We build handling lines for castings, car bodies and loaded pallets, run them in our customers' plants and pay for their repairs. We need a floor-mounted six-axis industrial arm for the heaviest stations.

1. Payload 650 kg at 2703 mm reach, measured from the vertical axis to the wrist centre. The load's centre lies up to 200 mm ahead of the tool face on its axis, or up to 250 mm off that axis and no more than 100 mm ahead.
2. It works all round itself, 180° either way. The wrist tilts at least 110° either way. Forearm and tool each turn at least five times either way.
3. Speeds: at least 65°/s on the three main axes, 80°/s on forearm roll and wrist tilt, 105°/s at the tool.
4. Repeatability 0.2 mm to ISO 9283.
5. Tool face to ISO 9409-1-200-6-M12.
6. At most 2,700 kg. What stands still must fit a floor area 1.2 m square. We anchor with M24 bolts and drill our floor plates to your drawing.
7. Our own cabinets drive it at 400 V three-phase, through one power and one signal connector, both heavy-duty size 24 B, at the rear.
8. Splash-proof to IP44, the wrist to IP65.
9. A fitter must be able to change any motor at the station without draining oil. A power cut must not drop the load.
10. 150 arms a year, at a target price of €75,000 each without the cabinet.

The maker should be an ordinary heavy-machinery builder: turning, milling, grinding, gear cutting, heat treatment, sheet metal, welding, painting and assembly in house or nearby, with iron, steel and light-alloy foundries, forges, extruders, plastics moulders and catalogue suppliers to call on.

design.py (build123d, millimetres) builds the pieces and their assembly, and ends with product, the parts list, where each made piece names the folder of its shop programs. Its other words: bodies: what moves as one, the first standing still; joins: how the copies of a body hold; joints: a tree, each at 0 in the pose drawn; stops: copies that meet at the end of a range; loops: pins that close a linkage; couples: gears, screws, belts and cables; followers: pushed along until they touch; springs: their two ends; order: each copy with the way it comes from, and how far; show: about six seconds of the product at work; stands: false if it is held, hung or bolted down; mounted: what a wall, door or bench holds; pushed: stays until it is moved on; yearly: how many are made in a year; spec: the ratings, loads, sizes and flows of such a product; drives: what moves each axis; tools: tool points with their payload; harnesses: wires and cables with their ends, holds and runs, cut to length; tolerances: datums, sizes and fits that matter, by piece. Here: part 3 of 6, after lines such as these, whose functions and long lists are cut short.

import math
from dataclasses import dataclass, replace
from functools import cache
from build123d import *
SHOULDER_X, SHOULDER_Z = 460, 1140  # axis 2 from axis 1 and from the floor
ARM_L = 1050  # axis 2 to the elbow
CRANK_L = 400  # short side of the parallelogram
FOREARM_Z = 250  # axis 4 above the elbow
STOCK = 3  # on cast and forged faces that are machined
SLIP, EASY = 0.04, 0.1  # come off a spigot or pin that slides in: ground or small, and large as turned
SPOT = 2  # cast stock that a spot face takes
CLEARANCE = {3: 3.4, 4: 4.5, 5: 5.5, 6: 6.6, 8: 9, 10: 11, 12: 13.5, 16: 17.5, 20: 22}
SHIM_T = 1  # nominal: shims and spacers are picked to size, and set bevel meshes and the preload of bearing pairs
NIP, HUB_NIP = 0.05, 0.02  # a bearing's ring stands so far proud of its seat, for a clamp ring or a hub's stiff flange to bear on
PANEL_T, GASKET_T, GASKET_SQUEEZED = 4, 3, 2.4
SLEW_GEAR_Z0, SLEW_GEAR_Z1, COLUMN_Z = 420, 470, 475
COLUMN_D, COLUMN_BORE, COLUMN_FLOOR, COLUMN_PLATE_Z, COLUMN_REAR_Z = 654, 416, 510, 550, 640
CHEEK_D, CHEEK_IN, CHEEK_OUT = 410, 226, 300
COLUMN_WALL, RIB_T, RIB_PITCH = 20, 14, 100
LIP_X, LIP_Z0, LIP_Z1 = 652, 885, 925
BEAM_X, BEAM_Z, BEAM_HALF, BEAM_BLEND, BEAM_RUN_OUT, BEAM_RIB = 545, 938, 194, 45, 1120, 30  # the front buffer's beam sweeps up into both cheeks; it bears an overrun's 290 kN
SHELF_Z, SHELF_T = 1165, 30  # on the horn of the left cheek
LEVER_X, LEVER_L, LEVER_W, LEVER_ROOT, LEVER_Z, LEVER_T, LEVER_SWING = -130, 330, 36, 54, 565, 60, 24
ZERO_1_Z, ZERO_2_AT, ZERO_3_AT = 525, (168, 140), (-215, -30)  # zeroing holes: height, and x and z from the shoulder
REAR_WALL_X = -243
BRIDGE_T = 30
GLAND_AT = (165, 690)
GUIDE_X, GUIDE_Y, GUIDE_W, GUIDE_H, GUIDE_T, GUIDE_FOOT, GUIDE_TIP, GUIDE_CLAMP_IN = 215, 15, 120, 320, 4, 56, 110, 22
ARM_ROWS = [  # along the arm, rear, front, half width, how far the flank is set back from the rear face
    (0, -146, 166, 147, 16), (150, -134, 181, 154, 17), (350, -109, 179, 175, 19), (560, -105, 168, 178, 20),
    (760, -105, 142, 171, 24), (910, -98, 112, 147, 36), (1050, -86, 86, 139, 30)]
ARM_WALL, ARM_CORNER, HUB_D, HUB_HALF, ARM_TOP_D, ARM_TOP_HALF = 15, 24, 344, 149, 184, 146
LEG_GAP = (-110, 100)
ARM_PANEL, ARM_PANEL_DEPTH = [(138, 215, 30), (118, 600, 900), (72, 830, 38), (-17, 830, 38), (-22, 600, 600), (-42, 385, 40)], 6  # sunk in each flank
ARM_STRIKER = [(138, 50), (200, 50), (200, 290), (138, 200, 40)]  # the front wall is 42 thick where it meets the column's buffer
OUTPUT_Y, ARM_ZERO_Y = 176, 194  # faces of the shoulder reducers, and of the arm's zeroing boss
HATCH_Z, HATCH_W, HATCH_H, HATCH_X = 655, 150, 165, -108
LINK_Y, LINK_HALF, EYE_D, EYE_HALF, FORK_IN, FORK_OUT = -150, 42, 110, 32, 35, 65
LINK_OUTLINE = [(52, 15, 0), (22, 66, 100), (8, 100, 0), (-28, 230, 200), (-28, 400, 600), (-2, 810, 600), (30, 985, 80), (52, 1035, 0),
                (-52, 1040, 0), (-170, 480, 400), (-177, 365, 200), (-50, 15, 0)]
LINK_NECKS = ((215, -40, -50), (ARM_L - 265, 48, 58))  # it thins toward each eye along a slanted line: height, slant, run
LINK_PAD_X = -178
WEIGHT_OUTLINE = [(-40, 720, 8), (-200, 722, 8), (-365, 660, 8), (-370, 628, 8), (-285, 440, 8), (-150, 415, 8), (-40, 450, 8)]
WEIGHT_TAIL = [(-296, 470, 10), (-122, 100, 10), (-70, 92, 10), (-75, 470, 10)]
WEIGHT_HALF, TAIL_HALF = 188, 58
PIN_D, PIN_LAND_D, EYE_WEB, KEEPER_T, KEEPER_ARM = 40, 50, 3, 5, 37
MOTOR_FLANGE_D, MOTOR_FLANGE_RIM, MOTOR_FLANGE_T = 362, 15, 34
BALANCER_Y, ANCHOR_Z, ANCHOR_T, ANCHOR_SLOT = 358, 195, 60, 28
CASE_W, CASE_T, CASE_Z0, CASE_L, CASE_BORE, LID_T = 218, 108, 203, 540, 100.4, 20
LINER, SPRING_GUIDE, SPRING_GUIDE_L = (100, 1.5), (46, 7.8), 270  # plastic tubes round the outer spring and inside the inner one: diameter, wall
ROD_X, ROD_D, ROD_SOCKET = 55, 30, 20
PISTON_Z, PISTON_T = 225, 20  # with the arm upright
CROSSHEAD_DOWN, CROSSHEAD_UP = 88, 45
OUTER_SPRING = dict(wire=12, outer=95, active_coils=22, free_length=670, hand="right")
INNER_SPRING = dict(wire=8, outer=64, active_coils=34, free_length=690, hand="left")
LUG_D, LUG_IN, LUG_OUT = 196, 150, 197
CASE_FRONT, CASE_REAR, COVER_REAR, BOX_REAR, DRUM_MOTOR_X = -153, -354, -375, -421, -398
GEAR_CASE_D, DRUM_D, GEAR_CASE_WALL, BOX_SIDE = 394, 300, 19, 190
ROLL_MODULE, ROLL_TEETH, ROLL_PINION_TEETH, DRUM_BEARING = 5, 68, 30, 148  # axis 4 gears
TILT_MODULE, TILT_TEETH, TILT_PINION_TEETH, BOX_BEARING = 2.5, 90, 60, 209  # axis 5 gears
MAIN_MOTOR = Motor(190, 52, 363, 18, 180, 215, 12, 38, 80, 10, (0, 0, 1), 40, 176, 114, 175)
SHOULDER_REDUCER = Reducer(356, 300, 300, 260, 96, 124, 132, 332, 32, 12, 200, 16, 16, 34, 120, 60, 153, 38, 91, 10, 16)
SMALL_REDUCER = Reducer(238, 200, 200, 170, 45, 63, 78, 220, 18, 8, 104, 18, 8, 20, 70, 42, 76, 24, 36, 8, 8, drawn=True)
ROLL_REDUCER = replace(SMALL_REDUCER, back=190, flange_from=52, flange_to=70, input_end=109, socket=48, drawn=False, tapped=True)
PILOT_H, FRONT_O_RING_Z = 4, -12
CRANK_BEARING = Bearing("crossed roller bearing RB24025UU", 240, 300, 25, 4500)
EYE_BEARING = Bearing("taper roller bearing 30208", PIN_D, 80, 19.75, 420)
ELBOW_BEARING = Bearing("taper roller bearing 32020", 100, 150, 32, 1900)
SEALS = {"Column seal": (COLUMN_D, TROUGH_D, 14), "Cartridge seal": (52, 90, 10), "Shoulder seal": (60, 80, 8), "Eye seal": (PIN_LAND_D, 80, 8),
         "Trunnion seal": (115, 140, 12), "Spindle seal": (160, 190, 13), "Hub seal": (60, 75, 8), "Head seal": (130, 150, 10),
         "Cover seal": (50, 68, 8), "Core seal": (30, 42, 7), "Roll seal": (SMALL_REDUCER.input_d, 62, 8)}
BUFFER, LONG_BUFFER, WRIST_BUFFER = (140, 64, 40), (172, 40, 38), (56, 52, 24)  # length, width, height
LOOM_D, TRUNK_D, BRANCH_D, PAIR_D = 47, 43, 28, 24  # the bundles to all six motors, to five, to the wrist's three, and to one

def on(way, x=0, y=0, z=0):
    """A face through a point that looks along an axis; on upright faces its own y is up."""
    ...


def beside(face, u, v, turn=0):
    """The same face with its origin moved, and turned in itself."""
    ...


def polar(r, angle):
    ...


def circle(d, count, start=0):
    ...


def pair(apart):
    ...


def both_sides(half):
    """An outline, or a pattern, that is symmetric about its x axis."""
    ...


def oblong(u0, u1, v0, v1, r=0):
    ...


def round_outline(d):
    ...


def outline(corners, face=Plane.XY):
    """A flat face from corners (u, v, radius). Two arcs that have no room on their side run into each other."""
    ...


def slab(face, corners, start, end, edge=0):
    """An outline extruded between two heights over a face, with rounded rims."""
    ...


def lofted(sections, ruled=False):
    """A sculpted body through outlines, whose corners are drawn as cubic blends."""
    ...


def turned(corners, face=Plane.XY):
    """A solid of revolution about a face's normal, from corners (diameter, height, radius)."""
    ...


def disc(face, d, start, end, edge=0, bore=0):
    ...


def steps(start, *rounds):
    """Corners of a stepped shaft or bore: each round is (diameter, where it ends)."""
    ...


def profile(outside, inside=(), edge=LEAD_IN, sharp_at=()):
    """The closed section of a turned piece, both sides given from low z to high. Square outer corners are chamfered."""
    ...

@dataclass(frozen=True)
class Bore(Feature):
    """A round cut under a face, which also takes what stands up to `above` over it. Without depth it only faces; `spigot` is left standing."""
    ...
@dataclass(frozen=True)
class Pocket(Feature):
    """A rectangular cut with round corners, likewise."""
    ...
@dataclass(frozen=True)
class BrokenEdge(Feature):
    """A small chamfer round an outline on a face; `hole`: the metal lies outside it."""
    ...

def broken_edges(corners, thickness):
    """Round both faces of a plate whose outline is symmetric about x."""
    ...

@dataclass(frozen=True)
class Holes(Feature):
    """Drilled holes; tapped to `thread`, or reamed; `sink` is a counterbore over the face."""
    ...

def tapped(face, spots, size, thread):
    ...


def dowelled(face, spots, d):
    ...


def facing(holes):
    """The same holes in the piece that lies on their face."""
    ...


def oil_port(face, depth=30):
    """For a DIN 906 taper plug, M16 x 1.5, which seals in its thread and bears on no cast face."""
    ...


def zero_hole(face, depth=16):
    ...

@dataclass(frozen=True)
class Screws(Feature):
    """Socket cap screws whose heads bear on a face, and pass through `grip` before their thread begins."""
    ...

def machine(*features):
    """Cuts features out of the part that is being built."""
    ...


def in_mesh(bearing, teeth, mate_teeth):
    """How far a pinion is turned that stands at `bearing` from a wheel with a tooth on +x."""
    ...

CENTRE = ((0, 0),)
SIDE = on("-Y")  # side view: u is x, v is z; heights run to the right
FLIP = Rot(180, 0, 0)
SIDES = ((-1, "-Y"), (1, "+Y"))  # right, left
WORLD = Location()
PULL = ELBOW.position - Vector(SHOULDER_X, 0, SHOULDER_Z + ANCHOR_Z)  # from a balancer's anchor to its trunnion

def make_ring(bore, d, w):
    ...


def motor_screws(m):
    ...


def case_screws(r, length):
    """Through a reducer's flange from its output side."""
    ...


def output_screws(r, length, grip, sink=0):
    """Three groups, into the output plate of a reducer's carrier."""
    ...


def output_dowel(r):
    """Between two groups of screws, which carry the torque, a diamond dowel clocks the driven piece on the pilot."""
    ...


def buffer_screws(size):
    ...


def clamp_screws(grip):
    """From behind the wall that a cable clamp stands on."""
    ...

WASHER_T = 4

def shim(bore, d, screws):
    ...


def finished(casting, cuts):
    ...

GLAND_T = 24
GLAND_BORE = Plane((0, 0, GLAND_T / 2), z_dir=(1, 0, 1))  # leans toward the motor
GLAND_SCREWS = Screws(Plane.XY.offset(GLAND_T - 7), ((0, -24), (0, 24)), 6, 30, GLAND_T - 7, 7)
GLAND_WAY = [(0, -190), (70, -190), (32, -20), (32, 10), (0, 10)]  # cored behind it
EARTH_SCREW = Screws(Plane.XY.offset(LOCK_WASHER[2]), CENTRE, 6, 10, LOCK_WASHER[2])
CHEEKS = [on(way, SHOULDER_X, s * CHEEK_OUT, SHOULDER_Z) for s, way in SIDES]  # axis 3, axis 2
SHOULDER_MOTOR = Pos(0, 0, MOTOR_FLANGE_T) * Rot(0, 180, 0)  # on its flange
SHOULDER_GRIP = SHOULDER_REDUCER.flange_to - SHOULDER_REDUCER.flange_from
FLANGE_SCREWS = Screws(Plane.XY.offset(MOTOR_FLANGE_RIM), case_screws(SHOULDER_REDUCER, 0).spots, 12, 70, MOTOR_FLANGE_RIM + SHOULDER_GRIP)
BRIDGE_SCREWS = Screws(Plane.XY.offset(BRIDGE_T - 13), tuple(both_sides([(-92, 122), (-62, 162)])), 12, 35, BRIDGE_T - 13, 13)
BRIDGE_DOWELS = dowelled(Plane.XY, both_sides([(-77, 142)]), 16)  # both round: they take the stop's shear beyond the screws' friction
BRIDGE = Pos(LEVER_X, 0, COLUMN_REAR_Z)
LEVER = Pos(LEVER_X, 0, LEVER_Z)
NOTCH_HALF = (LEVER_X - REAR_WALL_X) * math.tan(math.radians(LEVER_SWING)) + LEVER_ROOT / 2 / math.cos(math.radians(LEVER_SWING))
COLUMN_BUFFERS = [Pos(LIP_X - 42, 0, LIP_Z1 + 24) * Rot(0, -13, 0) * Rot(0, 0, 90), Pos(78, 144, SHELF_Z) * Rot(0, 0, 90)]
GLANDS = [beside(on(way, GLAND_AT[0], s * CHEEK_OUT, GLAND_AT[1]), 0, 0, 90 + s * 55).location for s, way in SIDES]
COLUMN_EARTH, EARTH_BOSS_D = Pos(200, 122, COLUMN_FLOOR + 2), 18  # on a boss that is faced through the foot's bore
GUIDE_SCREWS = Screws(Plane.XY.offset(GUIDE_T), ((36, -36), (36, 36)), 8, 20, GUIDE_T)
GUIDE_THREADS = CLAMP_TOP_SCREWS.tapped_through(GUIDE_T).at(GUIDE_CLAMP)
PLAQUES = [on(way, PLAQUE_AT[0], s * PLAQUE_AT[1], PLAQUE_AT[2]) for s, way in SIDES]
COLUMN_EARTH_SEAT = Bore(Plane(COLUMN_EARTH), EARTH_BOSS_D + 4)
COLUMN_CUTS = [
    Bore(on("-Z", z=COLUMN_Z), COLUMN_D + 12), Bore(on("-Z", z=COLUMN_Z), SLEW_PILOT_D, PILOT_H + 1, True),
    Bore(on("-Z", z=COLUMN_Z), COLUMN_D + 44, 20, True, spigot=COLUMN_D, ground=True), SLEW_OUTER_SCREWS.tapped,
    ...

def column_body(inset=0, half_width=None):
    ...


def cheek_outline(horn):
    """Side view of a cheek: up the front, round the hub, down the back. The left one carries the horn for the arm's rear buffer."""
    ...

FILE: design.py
def column_casting():
    with BuildPart() as column:
        with BuildPart():
            add(slab(SIDE, cheek_outline(False), -30, CHEEK_OUT + STOCK, 14))
            add(slab(SIDE, cheek_outline(True), -CHEEK_OUT - STOCK, -100, 14))
            add(slab(SIDE, [(0, 530), (560, 530), (560, LIP_Z0 - 15), (LIP_X, LIP_Z0, 16), (LIP_X, 950), (0, 950)], -150, 0))
            add(column_body(), mode=Mode.INTERSECT)
        add([turned([(0, COLUMN_Z - STOCK), (COLUMN_D + 2 * STOCK, COLUMN_Z - STOCK), (COLUMN_D + 2 * STOCK, COLUMN_PLATE_Z, 10), (0, COLUMN_PLATE_Z)]),
             slab(Plane.XY, both_sides([(-90, 262), (-156, 262, 10), (REAR_WALL_X, 166, 10)]), 540, COLUMN_REAR_Z),
             slab(SIDE, [(540, LIP_Z0), (LIP_X, LIP_Z0, 10), (LIP_X + 6, 1080), (540, 1080)], -268, 268, 8)])
        with BuildPart():
            for s, _ in SIDES:  # pads for the cable glands and the fork lift pockets
                x, z = GLAND_AT
                add(slab(SIDE, [(x - 48, 540), (x + 6, 540), (x + 6, z - 50, 10), (x + 46, z - 30, 10), (x + 46, z + 46, 10), (x - 48, z + 46, 10)], *sorted((s * 200, s * CHEEK_OUT))))
                add(slab(SIDE, oblong(-152, -104, 540, COLUMN_REAR_Z - 4, 5), *sorted((s * 240, s * 286))))
                add(slab(SIDE, oblong(560, 642, 1200, 1292, 8), *sorted((s * 200, s * 268))))  # seat of the zeroing gauge
            add([slab(plaque, oblong(-52, 52, -17, 17, 5), -12, 0) for plaque in PLAQUES])
            add(slab(SIDE, [(250, 1140, 5), (213, 1164, 5), (240, 1206, 5), (277, 1182, 5)], CHEEK_IN, CHEEK_IN + 38, 3))  # lug behind the right cheek
        add(column_body(COLUMN_WALL, CHEEK_IN - 1), mode=Mode.SUBTRACT)
        add(slab(SIDE, [(-300, COLUMN_REAR_Z), (60, COLUMN_REAR_Z), (400, LIP_Z1), (800, LIP_Z1), (800, 1400), (-300, 1400)], -CHEEK_IN, CHEEK_IN), mode=Mode.SUBTRACT)
        for s, _ in SIDES:  # pockets between a grid of ribs
            back = [(235, 1150), (40, 1150), (100, 1015), (94, 845)] if s > 0 else [(250, 1060), (205, 1085)]
            with BuildPart(mode=Mode.SUBTRACT):
                with BuildSketch(SIDE.offset(-s * 150)):
                    add(outline([(-85, 565), (100, 565), (100, 750), (290, 750), (470, 900), (370, 935), (275, 1010), *back, (-85, 655)]))
                    with Locations((160, 860)):
                        with GridLocations(RIB_PITCH, 0, 7, 1):
                            Rectangle(RIB_T, 900, mode=Mode.SUBTRACT)
                        with GridLocations(0, RIB_PITCH, 1, 5):
                            Rectangle(900, RIB_T, mode=Mode.SUBTRACT)
                extrude(amount=CHEEK_OUT - 150, dir=(0, s, 0))
                add(slab(on("+X"), [(-256, 560), (256, 560), (282, 900), (282, 1200), (-282, 1200), (-282, 900)], -100, 500), mode=Mode.INTERSECT)
        with BuildPart():
            half = [(LIP_Z0 + 3, CHEEK_IN + 5), (BEAM_RUN_OUT, CHEEK_IN + 5), (BEAM_RUN_OUT, CHEEK_IN + 1), (BEAM_Z, BEAM_HALF, BEAM_BLEND)]
            beam = [half[0], (LIP_Z1, CHEEK_IN + 5), (BEAM_Z, BEAM_HALF - BEAM_BLEND)]  # it thins toward the cheeks, behind the rib at its front
            add([slab(beside(on("+X"), 0, 0, 90), both_sides(side), x, LIP_X - 2) for side, x in ((beam, BEAM_X), (half, LIP_X - 2 - BEAM_RIB))])
            add(slab(SIDE, [(BEAM_X, 840), (598, LIP_Z0 + 4), (BEAM_X, LIP_Z0 + 4)], -150, 10))  # the front wall runs into it beside the crank's window
            add(disc(on("+Y", SHOULDER_X, 0, SHOULDER_Z), SHOULDER_REDUCER.front + 16, -CHEEK_OUT, CHEEK_OUT), mode=Mode.SUBTRACT)
        add([slab(Plane(COLUMN_BUFFERS[0]), oblong(-74, 74, -29, 30, 6), -36, 0),
             slab(on("+X"), [(62, SHELF_Z), (62, SHELF_Z - SHELF_T, 10), (285, SHELF_Z - SHELF_T), (285, SHELF_Z)], 38, 118),
             slab(on("+X"), [(72, SHELF_Z - 28), (285, SHELF_Z - 110), (285, SHELF_Z - 28)], 48, 72)])
        seat = profile(steps(-80, (SHOULDER_REDUCER.front - 2 * STOCK, STOCK - SHOULDER_GRIP), (SHOULDER_REDUCER.d - 2 * STOCK, 10)))
        add([slab(on("+X"), oblong(4 - CHEEK_IN, -10, 672, LIP_Z0 - 8, 24), 225, 700),  # the crank swings through this window
             slab(SIDE, oblong(-16, 40, 572, 612, 5), -320, 320), slab(on("-X"), oblong(-NOTCH_HALF, NOTCH_HALF, LEVER_Z - 12, 700, 8), 180, 300),
             turned([(0, 460), (COLUMN_BORE, 460), (COLUMN_BORE, COLUMN_FLOOR), (520, COLUMN_FLOOR, 8), (520, 530, 8), (400, 545), (0, 545)]),
             *(turned(seat, cheek) for cheek in CHEEKS), *(gland * turned(GLAND_WAY, GLAND_BORE) for gland in GLANDS),
             *(slab(plaque, oblong(*ends, -13, 13, 3), -2, 1) for plaque in PLAQUES for ends in ((-48, -2), (2, 48)))], mode=Mode.SUBTRACT)
        add(disc(Plane(COLUMN_EARTH), EARTH_BOSS_D, -4, SPOT))
    return column.part


def make_column():
    return finished(column_casting(), [COLUMN_EARTH_SEAT, *COLUMN_CUTS])


# The stop lever gives way to the post on the base, so that axis 1 reaches 180 degrees either way before it is stopped.
# It bears the drive's peak torque at 450 MPa. A runaway at full speed bends it, at 128 kN, and it is then replaced.
LEVER_PIN_D, LEVER_SPIGOT, LEVER_PLAY = 40, 12, 0.4
BRIDGE_RECESS = 4
LEVER_PIN_SCREW = Screws(Plane.XY.offset(BRIDGE_T - BRIDGE_RECESS), CENTRE, 16, 40, BRIDGE_T - BRIDGE_RECESS - LEVER_SPIGOT)
LEVER_END_SCREW = Screws(on("-Z", z=-LEVER_PLAY - WASHER_T), CENTRE, 12, 20, WASHER_T)
LEVER_PIN_PROFILE = profile(steps(-LEVER_PLAY, (LEVER_PIN_D - SLIP, LEVER_T + LEVER_PLAY), (88, COLUMN_REAR_Z - LEVER_Z), (LEVER_PIN_D - SLIP, COLUMN_REAR_Z - LEVER_Z + LEVER_SPIGOT)))
LEVER_PIN_CUTS = [LEVER_PIN_SCREW.tapped.at(BRIDGE).within(LEVER), LEVER_END_SCREW.tapped]
LEVER_PADS = [on(way, 2 - LEVER_L + LONG_BUFFER[0] / 2, s * LEVER_W / 2, LEVER_T / 2).location for s, way in SIDES]
LEVER_OUTLINE = both_sides([(-LEVER_L, LEVER_W / 2, 4), (-152, LEVER_W / 2, 12), (-134, LEVER_ROOT / 2, 12), (-60, LEVER_ROOT / 2, 40), (-30, 38, 30), (38, 38, 36)])
LEVER_CUTS = [Bore(Plane.XY.offset(LEVER_T), LEVER_PIN_D, LEVER_T + 1, True, 1), buffer_screws(LONG_BUFFER).tapped_through(LEVER_W).at(LEVER_PADS[0]),
              *broken_edges(LEVER_OUTLINE, LEVER_T)]
BRIDGE_OUTLINE = oblong(-110, 62, -180, 180, 8)
BRIDGE_POCKETS = [Pocket(on("+Z", 2, 0, BRIDGE_T), 96, 304, 14, BRIDGE_RECESS, 1), *(Pocket(on("+Z", 2, s * 105, BRIDGE_T - BRIDGE_RECESS), 92, 90, 12, 20, 1) for s in (-1, 1))]
BRIDGE_CUTS = [*BRIDGE_POCKETS, Bore(on("-Z"), LEVER_PIN_D, 14, True, 1), LEVER_PIN_SCREW.clear, BRIDGE_SCREWS.clear, replace(facing(BRIDGE_DOWELS), depth=BRIDGE_T + 1),
               *broken_edges(BRIDGE_OUTLINE, BRIDGE_T), *(BrokenEdge(pocket.face, pocket.corners, hole=True) for pocket in BRIDGE_POCKETS),
               *(BrokenEdge(on("+Z", x, y, BRIDGE_T), round_outline(BRIDGE_SCREWS.clear.sink_d), hole=True) for x, y in BRIDGE_SCREWS.spots)]


def make_stop_lever():
    return finished(slab(Plane.XY, LEVER_OUTLINE, 0, LEVER_T), LEVER_CUTS)


def make_stop_bridge():
    return finished(slab(Plane.XY, BRIDGE_OUTLINE, 0, BRIDGE_T), BRIDGE_CUTS)


def make_lever_pin():
    return finished(turned(LEVER_PIN_PROFILE), LEVER_PIN_CUTS)


def make_cable_guide():
    t, (dx, dz), knee = GUIDE_T, polar(GUIDE_TIP, 45), GUIDE_T * math.tan(math.radians(22.5))
    tip = Vector(dx, GUIDE_H + dz) + Vector(*polar(t, -45))
    with BuildPart() as guide:
        add(slab(SIDE, [(GUIDE_FOOT, 0), (GUIDE_FOOT, t), (t, t, 1.5 * t), (t, GUIDE_H - knee, 1.5 * t), (tip.X, tip.Y), (dx, GUIDE_H + dz), (0, GUIDE_H, 2.5 * t), (0, 0, 2.5 * t)], -GUIDE_W / 2, GUIDE_W / 2))
        machine(GUIDE_SCREWS.clear, GUIDE_THREADS)
    return guide.part


def make_cable_gland():
    with BuildPart() as gland:
        add(slab(Plane.XY, oblong(-32, 32, -32, 32, 8), 0, GLAND_T, 3))
        add(disc(GLAND_BORE, PAIR_D, -40, 40), mode=Mode.SUBTRACT)
        machine(GLAND_SCREWS.clear)
    return gland.part


# ================================================================ shoulder motor flange (z outward from the cheek)
ANCHOR_SCREWS = Screws(Plane.XY.offset(MOTOR_FLANGE_T + ANCHOR_T - 11), tuple((24 * k, 123) for k in range(-2, 3)), 12, 70, ANCHOR_T - 11, 12)
ANCHOR_DOWELS = dowelled(Plane.XY.offset(MOTOR_FLANGE_T), ((-67, 121), (67, 121)), 10)
FLANGE_RECESS = SHOULDER_REDUCER.length - SHOULDER_REDUCER.flange_to + 1
FLANGE_PORTS = [on("+Z", *polar(126, a), MOTOR_FLANGE_T) for a in (180, 270)]
SHOULDER_SEAL_Z = MOTOR_FLANGE_T - PILOT_H
MOTOR_FLANGE_PROFILE = profile(steps(0, (MOTOR_FLANGE_D, MOTOR_FLANGE_RIM), (308, MOTOR_FLANGE_T)),
                               steps(0, (SHOULDER_REDUCER.back, FLANGE_RECESS), (70, SHOULDER_SEAL_Z - 8), (80, SHOULDER_SEAL_Z), (MAIN_MOTOR.spigot, MOTOR_FLANGE_T)))
MOTOR_FLANGE_CUTS = [replace(FLANGE_SCREWS, grip=MOTOR_FLANGE_RIM).clear, motor_screws(MAIN_MOTOR).tapped.at(SHOULDER_MOTOR),
                     ANCHOR_SCREWS.tapped_through(MOTOR_FLANGE_T - FLANGE_RECESS), ANCHOR_DOWELS, *(oil_port(port, 28) for port in FLANGE_PORTS)]


def make_motor_flange():
    return finished(turned(MOTOR_FLANGE_PROFILE), MOTOR_FLANGE_CUTS)


# ================================================================ lower arm (z from axis 2 to the elbow)
ARM_OUTPUT, CRANK_OUTPUT = on("-Y", y=OUTPUT_Y).location, on("+Y", y=-OUTPUT_Y).location
# Both rings of the crank's bearing are clamped, the inner one on a ground hub. Shims go from one side of it to the other until arm and crank
# together are as wide as the measured gap between the two reducers
CRANK_SHOULDER_Y, CRANK_JOURNAL_L = -HUB_HALF - SHIM_T, CRANK_BEARING.w + 2 * SHIM_T
CLAMP_RING, CRANK_HUB = on("-Y", y=-HUB_HALF).location, on("+Y", y=CRANK_SHOULDER_Y).location
CLAMP_RING_D, CLAMP_RING_T, CLAMP_RING_RIM = 336, 13, 6.5
CRANK_HUB_D, CRANK_HUB_L, CRANK_HUB_SPIGOT, CRANK_HUB_SPIGOT_H = 256, CRANK_JOURNAL_L + 12, 170, 6
CLAMP_RING_PROFILE = profile(steps(0, (CLAMP_RING_D, CLAMP_RING_RIM), (306, CLAMP_RING_T)), steps(0, (282, CLAMP_RING_T)))
CRANK_HUB_PROFILE = profile(steps(-CRANK_HUB_SPIGOT_H, (CRANK_HUB_SPIGOT - SLIP, HUB_NIP), (CRANK_BEARING.bore, CRANK_JOURNAL_L), (CRANK_HUB_D, CRANK_HUB_L)),
                            steps(-CRANK_HUB_SPIGOT_H, (150, CRANK_HUB_L)))
CLAMP_RING_SCREWS = Screws(Plane.XY.offset(CLAMP_RING_RIM), circle(319, 24, 7.5), 6, 20, CLAMP_RING_RIM + NIP)
CRANK_HUB_SCREWS = Screws(Plane.XY.offset(CRANK_HUB_L), circle(220, 3, 10), 8, 55, CRANK_HUB_L)  # hold it until the crank's screws go through it
ARM_ZERO = on("+Y", ZERO_2_AT[0], ARM_ZERO_Y, ZERO_2_AT[1])
ARM_SCREWS = output_screws(SHOULDER_REDUCER, 60, 33).at(ARM_OUTPUT)
CRANK_SCREWS = output_screws(SHOULDER_REDUCER, 90, OUTPUT_Y + CRANK_SHOULDER_Y + CRANK_HUB_L).at(CRANK_OUTPUT)
CRANK_HUB_CUTS = [CRANK_HUB_SCREWS.clear, replace(CRANK_SCREWS, grip=CRANK_HUB_L).clear.within(CRANK_HUB)]
TRUNNIONS = [on(way, 0, s * ARM_TOP_HALF, ARM_L).location for s, way in SIDES]
TRUNNION_SPIGOT, TRUNNION_D, TRUNNION_CONE, CROSSHEAD_HALF = 50, 40, 110, 20
TRUNNION_SCREWS = Screws(Plane.XY.offset(76), circle(78, 8, 22.5), 12, 100, 76, TRUNNION_CONE - 76)
HATCH = on("-X", HATCH_X, 0, HATCH_Z).location
HATCH_SCREWS = Screws(Plane.XY.offset(PANEL_T), tuple(both_sides([(s * (HATCH_W / 2 - 16), HATCH_H / 2 - 16) for s in (-1, 1)])), 6, 12, PANEL_T)
NICHE_X, NICHE_Y = -62, -80  # the crank's fork enters this niche when the elbow is folded
ARM_BUFFER = on("-X", NICHE_X, LINK_Y, 395).location * Rot(0, 0, 90)
ARM_EARTH = ARM_SCREWS.face.location  # on the milled face inside the left leg
ARM_CLAMPS = [on("+X", -104, 30, 235).location, on("+X", -80, 75, 520).location]
ARM_CLAMP_WALL = 28
ARM_HOSE_HOLES = [tapped(on(way, 40, s * ARM_ROWS[3][3], 530), both_sides([(-30, 30), (30, 30)]), 8, 20 + ARM_PANEL_DEPTH) for s, way in SIDES]  # for the user's hose brackets

ARM_CUTS = [
    *ARM_HOSE_HOLES,
    Bore(on("+Y", y=OUTPUT_Y), 300), Bore(on("+Y", y=OUTPUT_Y), SHOULDER_REDUCER.pilot, PILOT_H + 1, True), ARM_SCREWS.clear, facing(output_dowel(SHOULDER_REDUCER)).at(ARM_OUTPUT),
    Bore(on("-Y", y=NIP - HUB_HALF), HUB_D + 4, above=10), Bore(on("-Y", y=NIP - HUB_HALF), CRANK_BEARING.d, CRANK_BEARING.w - NIP, True), Bore(ARM_SCREWS.face, 232),
    CLAMP_RING_SCREWS.tapped.at(CLAMP_RING), zero_hole(ARM_ZERO),
    *(cut.at(place) for place in TRUNNIONS for cut in (Bore(Plane.XY, 140), Bore(Plane.XY, TRUNNION_SPIGOT, 16, True), TRUNNION_SCREWS.tapped)),
    HATCH_SCREWS.tapped_through(20).at(HATCH), buffer_screws(BUFFER).tapped.at(ARM_BUFFER), EARTH_SCREW.tapped.at(ARM_EARTH),
    *(clamp_screws(ARM_CLAMP_WALL).clear.at(place) for place in ARM_CLAMPS)]


def arm_body(wall=0):
    def section(z, rear, front, half, back):
        ridge = [(rear + wall, half - wall, 45)] if wall else [(rear, half - 15, 9), (rear + back, half - 13, 5), (rear + back + 10, half, 14)]
        return outline(both_sides([*ridge, (front - wall, half - wall, ARM_CORNER - wall / 2)]), Plane.XY.offset(z))
    return lofted([section(*row) for row in ARM_ROWS])


def flank_panel(side, wall=0):
    """The sunk panel of one flank; with a wall, what it takes from the room inside."""
    floor = [(side * (half - ARM_PANEL_DEPTH - wall), z, 900 * (0 < z < ARM_L)) for z, _, _, half, _ in ARM_ROWS]
    with BuildPart() as panel:
        add(slab(on("+X"), [*floor, (side * 220, ARM_L), (side * 220, 0)], -100, 200))
        extrude(Face(outline(ARM_PANEL, SIDE).outer_wire().offset_2d(wall)) if wall else outline(ARM_PANEL, SIDE), 230, dir=(0, side, 0), mode=Mode.INTERSECT)
    return panel.part


def crank_niche(wall=0):
    floor = NICHE_X + 2 * wall
    return slab(SIDE, [(-160, 160 - 2 * wall), (floor, 300 - wall / 2, 20), (floor, 480 + wall / 2, 20), (-160, 580 + 2 * wall)], -NICHE_Y - wall, 250)


def arm_casting():
    with BuildPart() as arm:
        add([arm_body(), disc(SIDE, HUB_D, -HUB_HALF - STOCK, HUB_HALF + STOCK, 8), disc(on("+Y", z=ARM_L), ARM_TOP_D, -143, 143, 10)])
        add([disc(on("+Y"), 292, HUB_HALF, OUTPUT_Y + STOCK, 4), slab(ARM_ZERO, oblong(-10, 40, -24, 14, 6), -80, 0, 3),
             disc(on("+Y", z=ARM_L), 132, -ARM_TOP_HALF - STOCK, ARM_TOP_HALF + STOCK),
             slab(Plane(HATCH), oblong(-HATCH_W / 2 - 2, HATCH_W / 2 + 2, -HATCH_H / 2 - 2, HATCH_H / 2 + 2, 30), -10, 0)])
        add([crank_niche(), *(flank_panel(s) for s, _ in SIDES)], mode=Mode.SUBTRACT)
        add(slab(Plane(ARM_BUFFER), oblong(-72, 72, -24, 24, 8), -24, 0))
        with BuildPart(mode=Mode.SUBTRACT):
            add(arm_body(ARM_WALL))
            add(slab(on("+X"), [(-90, 60), (80, 60), (80, 185), (190, 260), (190, 955), (-190, 955), (-190, 260), (-90, 185)], -300, 300), mode=Mode.INTERSECT)
            add([crank_niche(ARM_WALL), slab(SIDE, ARM_STRIKER, -200, 200), *(flank_panel(s, ARM_WALL) for s, _ in SIDES)], mode=Mode.SUBTRACT)
        add([slab(SIDE, [(-70, 930), (70, 930), (70, ARM_L + 70, 70), (-70, ARM_L + 70, 70)], -104, 104, 12),
             slab(on("+X"), oblong(*LEG_GAP, -250, 100, 40), -300, 300), disc(SIDE, CRANK_BEARING.d - 14, 80, 170), disc(ARM_SCREWS.face, 264, STOCK, 70, 12),
             slab(on("+X"), oblong(22, 122, 765, 925, 30), -150, -60),  # the wrist motors' cables leave here
             slab(Plane(HATCH), oblong(-50, 50, -58, 58, 28), -30, 1)], mode=Mode.SUBTRACT)
        add([slab(Plane(place), oblong(-42, 42, -20, 20, 8), -ARM_CLAMP_WALL, 0) for place in ARM_CLAMPS])
    return arm.part


def make_lower_arm():
    return finished(arm_casting(), ARM_CUTS)


def make_clamp_ring():
    return finished(turned(CLAMP_RING_PROFILE), [CLAMP_RING_SCREWS.clear])


def make_crank_hub():
    return finished(turned(CRANK_HUB_PROFILE), CRANK_HUB_CUTS)


def make_crank_shim():
    return make_ring(CRANK_BEARING.bore + 0.4, CRANK_HUB_D, SHIM_T)


def make_arm_hatch():
    with BuildPart() as hatch:
        with BuildSketch():
            RectangleRounded(HATCH_W, HATCH_H, 28)
            with Locations(*HATCH_SCREWS.spots):
                Circle(CLEARANCE[6] / 2, mode=Mode.SUBTRACT)
        extrude(amount=PANEL_T)
    return hatch.part


# ================================================================ link pivots (z across the fork, toward the keeper)
CRANK_PIVOT = ELBOW_PIVOT = on("-Y", -CRANK_L, LINK_Y).location * Rot(0, 0, -90)
EYES = [on("-Y", z=z) for z in (0, ARM_L)]
EYE_CONES = EYE_WEB + EYE_BEARING.w
PIN_END = -42
KEEPER_SCREWS = Screws(Plane.XY.offset(FORK_OUT), ((0, -12), (0, 12), (KEEPER_ARM, 0)), 6, 16, KEEPER_T)
SLEEVE_SCREW = Screws(on("-Z", z=-FORK_OUT), CENTRE, 16, 45, FORK_OUT + PIN_END)
LINK_PIN_PROFILE = profile(steps(PIN_END, (PIN_D - 0.01, EYE_CONES), (PIN_LAND_D - 0.02, FORK_OUT - KEEPER_T)))
PIN_SLEEVE_PROFILE = profile(steps(-FORK_OUT, (PIN_LAND_D - 0.02, -EYE_CONES)), steps(-FORK_OUT, (CLEARANCE[16], PIN_END - 1), (PIN_D, -EYE_CONES)))
EYE_SPACER_PROFILE = profile(steps(-EYE_WEB, (PIN_LAND_D, EYE_WEB)), steps(-EYE_WEB, (PIN_D + 0.2, EYE_WEB)), 0.5)
LINK_PIN_CUTS = [replace(KEEPER_SCREWS, spots=KEEPER_SCREWS.spots[:2]).tapped, SLEEVE_SCREW.tapped]
FORK_CUTS = [*(cut for face in (on("+Z", z=FORK_OUT), on("-Z", z=-FORK_OUT)) for cut in (Bore(face, 106), Bore(face, PIN_LAND_D, FORK_OUT - FORK_IN + 1, True))),
             Pocket(on("+Z", 29, 0, FORK_OUT), 38, 21, 7, KEEPER_T), replace(KEEPER_SCREWS, spots=KEEPER_SCREWS.spots[2:]).tapped]
WEIGHT_SCREWS = Screws(on("+X", -32, 0, 530), ((0, -65), (0, 65)), 20, 180, -32 - LINK_PAD_X)
LINK_BUFFER = on("+X", -18, 0, 320).location * Rot(0, 0, 90)
LINK_WEB = 26
LINK_TOOLING = Holes(on("+Y", y=LINK_WEB), ((100, 505), (75, 670)), 8, 2 * LINK_WEB + 1)  # under the counterweight
LINK_CUTS = [*(cut for eye in EYES for face in (eye.offset(EYE_HALF), Plane(eye.location * FLIP).offset(EYE_HALF))
               for cut in (Bore(face, EYE_D + 30, above=12), Bore(face, EYE_BEARING.seat, EYE_HALF - EYE_WEB, True))),
             Pocket(on("-X", LINK_PAD_X, 0, 530), 70, 230, 11), *(Bore(beside(WEIGHT_SCREWS.face, *spot), 36, above=24) for spot in WEIGHT_SCREWS.spots),
             WEIGHT_SCREWS.clear, buffer_screws(BUFFER).tapped.at(LINK_BUFFER)]
WEIGHT_GATE = on("+X", WEIGHT_OUTLINE[0][0], 110, 580)
WEIGHT_CUTS = [Bore(WEIGHT_GATE, 64), Pocket(on("+X", LINK_PAD_X, 0, 530), 54, 216, 11), WEIGHT_SCREWS.tapped, tapped(on("+Y", y=TAIL_HALF), ((205, 385), (140, 190)), 20, 30)]  # the last for lifting eyes
CRANK_CUP_D, CRANK_WEB = SHOULDER_REDUCER.front + 6, OUTPUT_Y + CRANK_SHOULDER_Y
CRANK_D, CRANK_Y, CRANK_IN = 340, 198, 165  # the cup round the right reducer: diameter, rim, and the back of its floor
CRANK_BOSS_D, CRANK_BOSS_Y = 274, 153  # stiffens that floor inside the clamp ring
CRANK_OUTLINE = both_sides([(-CRANK_L - EYE_D / 2, 52, 50), (-230, 70, 500), (-80, 148)])
CRANK_RUN_OUT = [(-140, -216), (-80, 1 - CRANK_Y), (0, 1 - CRANK_Y), (0, -216)]  # the neck's outer face slopes into the rim
# The fork's inner cheek sweeps down into the neck, most tightly at the top, where the lower arm passes when the elbow is folded
CRANK_SWEEP = [(-160, -225, 165, 58), (-60, -250, 166, 58), (30, -303, 175, 16), (160, -390, 184, 16)]  # z, x of the cheek, y of the neck, radius
CRANK_CUTS = [Bore(on("-Y", y=-CRANK_Y), CRANK_CUP_D, CRANK_Y - OUTPUT_Y, above=18), Bore(on("-Y", y=-OUTPUT_Y), SHOULDER_REDUCER.pilot, PILOT_H + 1, True),
              output_screws(SHOULDER_REDUCER, 0, CRANK_WEB).clear.at(CRANK_OUTPUT), replace(facing(output_dowel(SHOULDER_REDUCER)), depth=CRANK_WEB + 1).at(CRANK_OUTPUT),
              Bore(Plane(CRANK_HUB), 262), Bore(Plane(CRANK_HUB), CRANK_HUB_SPIGOT, CRANK_HUB_SPIGOT_H + 1, True), CRANK_HUB_SCREWS.tapped_through(CRANK_WEB).at(CRANK_HUB),
              zero_hole(on("-Y", ZERO_3_AT[0], LINK_Y - FORK_OUT + 1, ZERO_3_AT[1])), *(cut.at(CRANK_PIVOT) for cut in FORK_CUTS)]


def fork_bosses(pivot):
    return [disc(Plane(pivot * side), 98, FORK_IN + 5, FORK_OUT + STOCK) for side in (WORLD, FLIP)]


def crank_casting():
    with BuildPart() as crank:
        hub = -CRANK_SHOULDER_Y - STOCK
        add(slab(SIDE, CRANK_OUTLINE, -LINK_Y - FORK_OUT + 1, -LINK_Y + FORK_OUT - 1, 7))
        add(slab(Plane.XY, CRANK_RUN_OUT, -CRANK_D / 2, CRANK_D / 2), mode=Mode.SUBTRACT)
        add(lofted([outline([(0, -60), (x, -60), (x, -y, r), (-160, -CRANK_IN), (0, -CRANK_IN)], Plane.XY.offset(z)) for z, x, y, r in CRANK_SWEEP], True), mode=Mode.SUBTRACT)
        add(turned([(0, CRANK_Y), (CRANK_D, CRANK_Y, 6), (CRANK_D, CRANK_IN, 6), (CRANK_BOSS_D, CRANK_IN, 6), (CRANK_BOSS_D, CRANK_BOSS_Y, 3), (254, CRANK_BOSS_Y), (254, hub),
                    *steps(hub, (CRANK_HUB_SPIGOT - 2 * STOCK, hub + CRANK_HUB_SPIGOT_H + 1)), (0, hub + CRANK_HUB_SPIGOT_H + 1)], SIDE))
        add(fork_bosses(CRANK_PIVOT))
        add(disc(SIDE, CRANK_CUP_D - 2 * STOCK, OUTPUT_Y + STOCK, CHEEK_IN), mode=Mode.SUBTRACT)
        add(slab(SIDE, [(-500, 120), (-225, 120), (-335, 0, 60), (-290, -120), (-500, -120)], -LINK_Y - FORK_IN, -LINK_Y + FORK_IN), mode=Mode.SUBTRACT)
        add(slab(SIDE, [(-290, 45), (-400, 62), (-400, 140), (-290, 140)], 0, -LINK_Y), mode=Mode.SUBTRACT)  # passes the lower arm when the elbow is folded
        add(disc(Plane(CRANK_PIVOT), PIN_LAND_D - 2 * STOCK, -80, 80), mode=Mode.SUBTRACT)
    return crank.part


def make_crank():
    return finished(crank_casting(), CRANK_CUTS)


def link_forging():
    with BuildPart() as link:
        add(slab(SIDE, [(x, z, r or 12) for x, z, r in LINK_OUTLINE], -LINK_HALF, LINK_HALF, 7))
        for z, slant, run in LINK_NECKS:
            far = math.copysign(ARM_L + 200, run)
            add(slab(Plane(Pos(0, 0, z) * Rot(0, slant, 0) * beside(on("+X"), 0, 0, 90).location), both_sides([(-far, 50), (0, 50), (run, LINK_WEB, 30), (far, LINK_WEB)]), -ARM_L, ARM_L), mode=Mode.INTERSECT)
        add([disc(eye, EYE_D, -EYE_HALF - STOCK, EYE_HALF + STOCK, 3) for eye in EYES])
        add(slab(on("-X", z=530), oblong(-24, 24, -104, 104, 14), 110, STOCK - LINK_PAD_X))
        add(slab(Plane(LINK_BUFFER), oblong(-74, 74, -33, 33, 6), -20, 0))
        add([slab(SIDE, [(-52, 470, 14), (-52, 700, 14), (-100, 700, 14), (-146, 470, 14)], *sorted((s * LINK_WEB, s * 60)), 5) for s, _ in SIDES], mode=Mode.SUBTRACT)
        add([disc(eye, EYE_BEARING.d - 10, -50, 50) for eye in EYES], mode=Mode.SUBTRACT)
    return link.part


def make_rear_link():
    return finished(link_forging(), [LINK_TOOLING, *LINK_CUTS])


def weight_casting():
    with BuildPart() as weight:
        add(slab(SIDE, WEIGHT_OUTLINE, -WEIGHT_HALF, WEIGHT_HALF, 6))
        # the front edges are bevelled to pass the balancer at full reach
        add([slab(Plane.XY, [(-30, s * 144), (-30, s * 198), (-84, s * 198)], 400, 750) for s in (-1, 1)], mode=Mode.SUBTRACT)
        with BuildPart():  # the tail, whose rear edges are bevelled, less and less toward its foot
            add(slab(SIDE, WEIGHT_TAIL, -TAIL_HALF, TAIL_HALF, 7))
            add([lofted([outline([(x - 12, s * (TAIL_HALF - cut - 8)), (x + 1.5 * cut + 12, s * (TAIL_HALF + 8)), (x - 12, s * (TAIL_HALF + 8))], Plane.XY.offset(z))
                         for (x, z, _), cut in zip(WEIGHT_TAIL, (32, 0))], True) for s, _ in SIDES], mode=Mode.SUBTRACT)
        add(slab(SIDE, [(0, 0), (-55, 15), (-186, 365), (-186, 750), (0, 750)], -LINK_HALF - 3, LINK_HALF + 3), mode=Mode.SUBTRACT)
        # cored out to lessen the shrinkage
        add([slab(SIDE, [(-95, 667, 20), (-195, 667, 20), (-305, 620, 20), (-248, 490, 20), (-95, 488, 20)], *sorted((s * 26, s * (WEIGHT_HALF - 55)))) for s in (-1, 1)], mode=Mode.SUBTRACT)
        add(slab(SIDE, [(-160, 410, 10), (-205, 440, 10), (-243, 440, 10), (-135, 215, 10), (-90, 215, 10)], -16, 16), mode=Mode.SUBTRACT)
        add([slab(on("+X", z=530), oblong(-25, 25, -105, 105, 14), -195, LINK_PAD_X + STOCK), disc(WEIGHT_GATE, 60, -5, STOCK)])
    return weight.part


def make_counterweight():
    return finished(weight_casting(), WEIGHT_CUTS)


def make_link_pin():
    return finished(turned(LINK_PIN_PROFILE), LINK_PIN_CUTS)


def make_pin_sleeve():
    return finished(turned(PIN_SLEEVE_PROFILE), [])


def make_eye_spacer():
    return finished(turned(EYE_SPACER_PROFILE), [])


def pin_keeper(d, arm, screws):
    with BuildPart() as keeper:
        with BuildSketch():
            Circle(d / 2)
            with Locations((arm / 2, 0)):
                RectangleRounded(arm + 20, 20, 8)
            with Locations(*screws.spots):
                Circle(CLEARANCE[screws.size] / 2, mode=Mode.SUBTRACT)
        extrude(amount=KEEPER_T)
    return keeper.part


def make_pin_keeper():
    return pin_keeper(PIN_LAND_D - 1, KEEPER_ARM, KEEPER_SCREWS)


# ================================================================ elbow trunnions (z outward from the arm)
ELBOW_BEARING_Z = 11
TRUNNION_SEAT = BALANCER_Y - ARM_TOP_HALF
TRUNNION_END = TRUNNION_SEAT + CROSSHEAD_HALF + 0.2
TRUNNION_PROFILE = profile([*steps(-15, (TRUNNION_SPIGOT - SLIP, SHIM_T), (ELBOW_BEARING.journal, ELBOW_BEARING_Z + ELBOW_BEARING.w), (115, 70)), (108, 70),
                            *steps(TRUNNION_CONE, (54, TRUNNION_SEAT - CROSSHEAD_HALF - 0.2), (TRUNNION_D - SLIP, TRUNNION_END))])
TRUNNION_END_SCREW = Screws(Plane.XY.offset(TRUNNION_END + WASHER_T), CENTRE, 12, 25, WASHER_T)
TRUNNION_CUTS = [TRUNNION_SCREWS.clear, TRUNNION_END_SCREW.tapped]
LUGS = [on(way, 0, s * LUG_OUT).location for s, way in SIDES]
LUG_RING_T = 14
FELT_RING = (98, 141, 6)  # keeps the grease in on the arm's side, squeezed by an eighth
LUG_RING_SCREWS = Screws(Plane.XY.offset(10), circle(172, 12, 15), 8, 25, 10)
LUG_RING_PROFILE = profile(steps(-5, (ELBOW_BEARING.seat - EASY, 0), (190, 10), (152, LUG_RING_T)), steps(-5, (132, LUG_RING_T - 12), (140, LUG_RING_T)))


def make_trunnion():
    return finished(turned(TRUNNION_PROFILE), TRUNNION_CUTS)


def make_trunnion_shim():
    return shim(TRUNNION_SPIGOT, ELBOW_BEARING.bore, TRUNNION_SCREWS)


def make_felt_ring():
    return make_ring(*FELT_RING)


def make_trunnion_washer():
    return make_ring(CLEARANCE[12], 56, WASHER_T)


def make_trunnion_ring():
    return finished(turned(LUG_RING_PROFILE), [LUG_RING_SCREWS.clear])


# ================================================================ balancer (z from its anchor toward the elbow)
ANCHOR_OUTLINE = [(-78, 106, 8), (78, 106, 8), (78, 136, 12), (0, ANCHOR_Z + 58, 32), (-78, 136, 12)]
ANCHOR_MID = BALANCER_Y - CHEEK_OUT - MOTOR_FLANGE_T
ANCHOR = Pos(0, 0, MOTOR_FLANGE_T)
ANCHOR_KEEPER, ANCHOR_KEEPER_D, ANCHOR_KEEPER_ARM = Pos(0, ANCHOR_Z, ANCHOR_T) * Rot(0, 0, -90), 44, 40
ANCHOR_KEEPER_SCREWS = Screws(Plane.XY.offset(KEEPER_T), ((0, -8), (0, 8), (ANCHOR_KEEPER_ARM, 0)), 6, 16, KEEPER_T).at(ANCHOR_KEEPER)
ANCHOR_CUTS = [Bore(on("-Z", 0, ANCHOR_Z), ROD_D, ANCHOR_T + 1, True, 1), replace(ANCHOR_KEEPER_SCREWS, spots=ANCHOR_KEEPER_SCREWS.spots[2:]).tapped, ANCHOR_SCREWS.clear.within(ANCHOR),
               facing(ANCHOR_DOWELS).within(ANCHOR), Pocket(on("+Y", 0, 228, ANCHOR_MID), 190, ANCHOR_SLOT, 11, 78, 1),
               Pocket(on("+Y", 0, 150, ANCHOR_MID), 190, ANCHOR_SLOT - 1, 11, 12, 1)]  # the last clears the foot's web while the front buffer is squeezed
ANCHOR_PIN_PROFILE = profile(steps(0.5, (ROD_D - SLIP, ANCHOR_T)))
ANCHOR_PIN_CUTS = [replace(ANCHOR_KEEPER_SCREWS, spots=ANCHOR_KEEPER_SCREWS.spots[:2]).tapped.within(Pos(0, ANCHOR_Z))]
RODS = pair(2 * ROD_X)
CASE_Z1 = CASE_Z0 + CASE_L
CASE_PORTS = ((0, -37), (0, 37))
FOOT_SCREWS = Screws(on("-Z", z=CASE_Z0 - LID_T + 6), CASE_PORTS, 16, 50, LID_T - 6, 6)
LID_SCREWS = Screws(on("+Z", z=CASE_Z1 + LID_T - 6), CASE_PORTS, 16, 50, LID_T - 6, 6)
CASE_OUTLINE = oblong(-CASE_W / 2, CASE_W / 2, -CASE_T / 2, CASE_T / 2, CASE_T / 2)
CASE_CUTS = [FOOT_SCREWS.tapped, LID_SCREWS.tapped]
BUSH = (ROD_D, 34, 20)
FOOT_EYE = ANCHOR_SLOT / 2 - 0.2
FOOT_CUTS = [Pocket(on("+Z", z=CASE_Z0), CASE_W + 6, CASE_T + 6, 11), FOOT_SCREWS.clear, Holes(on("+Z", z=CASE_Z0), pair(180), 6, LID_T + 1),  # vents
             *(Bore(on(way, 0, s * FOOT_EYE), 72) for s, way in SIDES), Bore(on("-Y", 0, -FOOT_EYE), BUSH[1], ANCHOR_SLOT + STOCK + 1, True)]
LID_CUTS = [*(Bore(on("+Z", x, y, CASE_Z1 + LID_T), BUSH[1], LID_T + 1, True, 1) for x, y in RODS), LID_SCREWS.clear]
ROD_TOP = ROD_SOCKET - CROSSHEAD_DOWN  # from the trunnion
ROD_END = PISTON_Z + PISTON_T - (ARM_L - ANCHOR_Z)
ROD_TOP_SCREWS = Screws(Plane.XY.offset(CROSSHEAD_UP - 17), RODS, 16, 120, CROSSHEAD_UP - 17 - ROD_TOP, 17)
PISTON_SCREWS = Screws(on("-Z", z=ROD_END - PISTON_T), RODS, 16, 45, PISTON_T)
ROD_PROFILE = profile(steps(ROD_END, (ROD_D - SLIP, ROD_TOP)))
LINER_BORE, LINER_ENDS, SPRING_GUIDE_ENDS = LINER[0] - 2 * LINER[1], (CASE_Z0, CASE_Z1 - 0.5), (ROD_END + 12.5, ROD_END + 12.5 + SPRING_GUIDE_L)
GUIDE_PIN_D, GUIDE_PIN_L, GUIDE_PIN_Z = 5, 40, ROD_END + 60
ROD_PIN_HOLE, GUIDE_PIN_HOLE = (Holes(on("+X", d / 2, 0, GUIDE_PIN_Z), CENTRE, GUIDE_PIN_D + play, d + 1) for d, play in ((ROD_D, 0), (SPRING_GUIDE[0], 0.3)))
ROD_CUTS = [*(replace(screws, spots=CENTRE).tapped for screws in (ROD_TOP_SCREWS, PISTON_SCREWS)), ROD_PIN_HOLE]
GUIDE_RING, GUIDE_RING_Z = (91, 96, 9.7), ROD_END - 14  # its play takes the scatter of the liner's bore
PISTON_PROFILE = profile(steps(ROD_END - PISTON_T, (LINER_BORE - 3, GUIDE_RING_Z), (GUIDE_RING[0], GUIDE_RING_Z + GUIDE_RING[2] + 0.1), (LINER_BORE - 3.4, ROD_END), (SPRING_GUIDE[0], ROD_END + 12)),
                         steps(ROD_END - PISTON_T, (CLEARANCE[16], ROD_END), (ROD_D, ROD_END + 12)))
CROSSHEAD_CUTS = [*(Bore(on(way, 0, s * CROSSHEAD_HALF), 64) for s, way in SIDES), Bore(on("-Y", 0, -CROSSHEAD_HALF), 44, 2 * CROSSHEAD_HALF + STOCK + 1, True),
                  *(cut for x, y in RODS for cut in (Bore(on("-Z", x, y, -CROSSHEAD_DOWN), 52), Bore(on("-Z", x, y, -CROSSHEAD_DOWN), ROD_D, ROD_SOCKET, True))), ROD_TOP_SCREWS.clear]
SPRING_L = CASE_Z1 - PULL.length - ROD_END


def make_balancer_anchor():
    return finished(slab(Plane.XY, ANCHOR_OUTLINE, 0, ANCHOR_T), ANCHOR_CUTS)


def make_anchor_pin():
    return finished(turned(ANCHOR_PIN_PROFILE), ANCHOR_PIN_CUTS)


def make_anchor_keeper():
    return pin_keeper(ANCHOR_KEEPER_D, ANCHOR_KEEPER_ARM, ANCHOR_KEEPER_SCREWS)


def foot_casting():
    with BuildPart() as foot:
        under = CASE_Z0 - LID_T
        add(slab(Plane.XY, CASE_OUTLINE, under, CASE_Z0 + STOCK))
        add(slab(SIDE, [(-28, 0, 6), (28, 0, 6), (70, under + 10, 6), (-70, under + 10, 6)], -12, 12, 3))
        add([slab(on(way), [(-22, 48, 8), (22, 48, 8), (49, under - 14, 8), (-49, under - 14, 8)], 7, 20, 3) for _, way in SIDES], mode=Mode.SUBTRACT)
        add(disc(SIDE, 64, -FOOT_EYE - STOCK, FOOT_EYE + STOCK))
        add(disc(SIDE, BUSH[1] - 2 * STOCK, -30, 30), mode=Mode.SUBTRACT)
    return foot.part


def make_balancer_foot():
    return finished(foot_casting(), FOOT_CUTS)


def case_section():
    with BuildSketch() as section:
        SlotOverall(CASE_W, CASE_T)
        with Locations(*RODS):
            Circle(CASE_BORE / 2, mode=Mode.SUBTRACT)
    return section.sketch


def make_balancer_case():
    with BuildPart() as case:
        extrude(Pos(0, 0, CASE_Z0) * case_section(), CASE_L)
        machine(*CASE_CUTS)
    return case.part


def make_balancer_lid():
    return finished(slab(Plane.XY, CASE_OUTLINE, CASE_Z1, CASE_Z1 + LID_T), LID_CUTS)


def make_balancer_rod():
    return finished(turned(ROD_PROFILE), ROD_CUTS)


def make_balancer_piston():
    return finished(turned(PISTON_PROFILE), [])


def plain_tube(tube, ends, d=None):
    return finished(disc(Plane.XY, d or tube[0], *ends, bore=tube[0] - 2 * tube[1]), [])


def make_balancer_liner():
    return plain_tube(LINER, LINER_ENDS)


def make_spring_guide():
    return finished(plain_tube(SPRING_GUIDE, SPRING_GUIDE_ENDS), [GUIDE_PIN_HOLE])


def make_outer_spring():
    return make_ring(OUTER_SPRING["outer"] - 2 * OUTER_SPRING["wire"], OUTER_SPRING["outer"], SPRING_L)


def make_inner_spring():
    return make_ring(INNER_SPRING["outer"] - 2 * INNER_SPRING["wire"], INNER_SPRING["outer"], SPRING_L)


def crosshead_casting():
    with BuildPart() as crosshead:
        add([disc(on("+Z", x, y), 46, -CROSSHEAD_DOWN - STOCK, CROSSHEAD_UP, 3) for x, y in RODS])
        add(slab(SIDE, oblong(-ROD_X, ROD_X, -42, 38, 6), 1 - CROSSHEAD_HALF, CROSSHEAD_HALF - 1, 3))
        add(disc(SIDE, 60, -CROSSHEAD_HALF - 2, CROSSHEAD_HALF + 2))
        add(disc(SIDE, 44 - 2 * STOCK, -30, 30), mode=Mode.SUBTRACT)
    return crosshead.part


def make_crosshead():
    return finished(crosshead_casting(), CROSSHEAD_CUTS)


# ================================================================ elbow housing (from the elbow axis)
MAIN_AT = Vector(0, FOREARM_Z)  # centres as (y, z): axis 4, the drum of its reducer, the box of motor 5
DRUM_AT = MAIN_AT + Vector(*polar(ROLL_MODULE * (ROLL_TEETH + ROLL_PINION_TEETH) / 2, DRUM_BEARING))
BOX_AT = MAIN_AT + Vector(*polar(TILT_MODULE * (TILT_TEETH + TILT_PINION_TEETH) / 2, BOX_BEARING))


def ahead(x, centre=MAIN_AT):
    return on("+X", x, centre.X, centre.Y)


def astern(x, centre=MAIN_AT):
    return Plane(ahead(x, centre).location * Rot(0, 180, 0))


AXIS_4 = ahead(0).location
ROLL_OUTPUT_X = CASE_REAR + ROLL_REDUCER.flange_to
ROLL_OUTPUT = ahead(ROLL_OUTPUT_X, DRUM_AT).location
WRIST_MOTORS = [ahead(DRUM_MOTOR_X, DRUM_AT).location, ahead(BOX_REAR, BOX_AT).location, ahead(BOX_REAR).location]
ROLL_PINION_TURN = in_mesh(DRUM_BEARING, ROLL_PINION_TEETH, ROLL_TEETH)
TILT_PINION_TURN = in_mesh(BOX_BEARING, TILT_PINION_TEETH, TILT_TEETH)
SMALL_CASE_SCREWS = case_screws(SMALL_REDUCER, 30)
ROLL_CASE_SCREWS = Screws(astern(DRUM_MOTOR_X + 5, DRUM_AT), SMALL_CASE_SCREWS.spots, 8, 55, CASE_REAR - DRUM_MOTOR_X - 5, DRUM_MOTOR_X + 5 - BOX_REAR)  # the ring of heads round motor 4
COVER_SPOTS = [*(MAIN_AT + Vector(*polar((GEAR_CASE_D - GEAR_CASE_WALL) / 2, a)) for a in range(-102, 100, 25)),
               *(DRUM_AT + Vector(*polar((DRUM_D - GEAR_CASE_WALL) / 2, a)) for a in range(36, 230, 27)),
               *(BOX_AT + Vector(y, z) for y, z in ((-84, 46), (-84, -84), (50, -85)))]
COVER_SCREWS = Screws(on("-X", COVER_REAR), tuple((-p.X, p.Y) for p in COVER_SPOTS[:-3]), 8, 35, CASE_REAR - COVER_REAR)
BOX_SCREWS = Screws(on("-X", BOX_REAR), tuple((-p.X, p.Y) for p in COVER_SPOTS[-3:]), 8, 80, CASE_REAR - BOX_REAR)
COVER_DOWELS = dowelled(on("-X", CASE_REAR), [(-p.X, p.Y) for p in (MAIN_AT + Vector(*polar((GEAR_CASE_D - GEAR_CASE_WALL) / 2, -15)),
                                                                    DRUM_AT + Vector(*polar((DRUM_D - GEAR_CASE_WALL) / 2, 157)))], 8)
# The axis 4 reducer and its motor are centred in an eccentric cup, drawn at the middle of its travel. Before motor 4 goes on, a pin spanner turns it
# from behind, by up to 0.18 of backlash either way. The drum cap follows on the pinion's bearing; then both rings of screws are tightened
ROLL_THROW, ROLL_CUP_D, ROLL_CUP_NECK, ROLL_CUP_Z, ROLL_CUP_H, ROLL_O_RING_Z = 0.25, 202, 142, 27, CASE_REAR - DRUM_MOTOR_X, 16
ROLL_CUP = WRIST_MOTORS[0] * Rot(0, 0, DRUM_BEARING) * Pos(0, -ROLL_THROW)
ROLL_CUP_FLOOR, ROLL_CUP_ENDS = ROLL_CUP_Z + 4, (0.2, ROLL_CUP_H - 0.2)
ROLL_CUP_PROFILE = profile(steps(ROLL_CUP_ENDS[0], (ROLL_CUP_NECK - SLIP, ROLL_O_RING_Z - 1.4), (ROLL_CUP_NECK - 3.2, ROLL_O_RING_Z + 1.4), (ROLL_CUP_NECK - SLIP, ROLL_CUP_Z),
                                 (ROLL_CUP_D - 5, ROLL_CUP_FLOOR + 5.5), (ROLL_CUP_D - SLIP, ROLL_CUP_ENDS[1])),
                           steps(ROLL_CUP_ENDS[0], (SEALS["Roll seal"][1] - 6, ROLL_CUP_FLOOR), (ROLL_REDUCER.back - 4, ROLL_CUP_ENDS[1])))
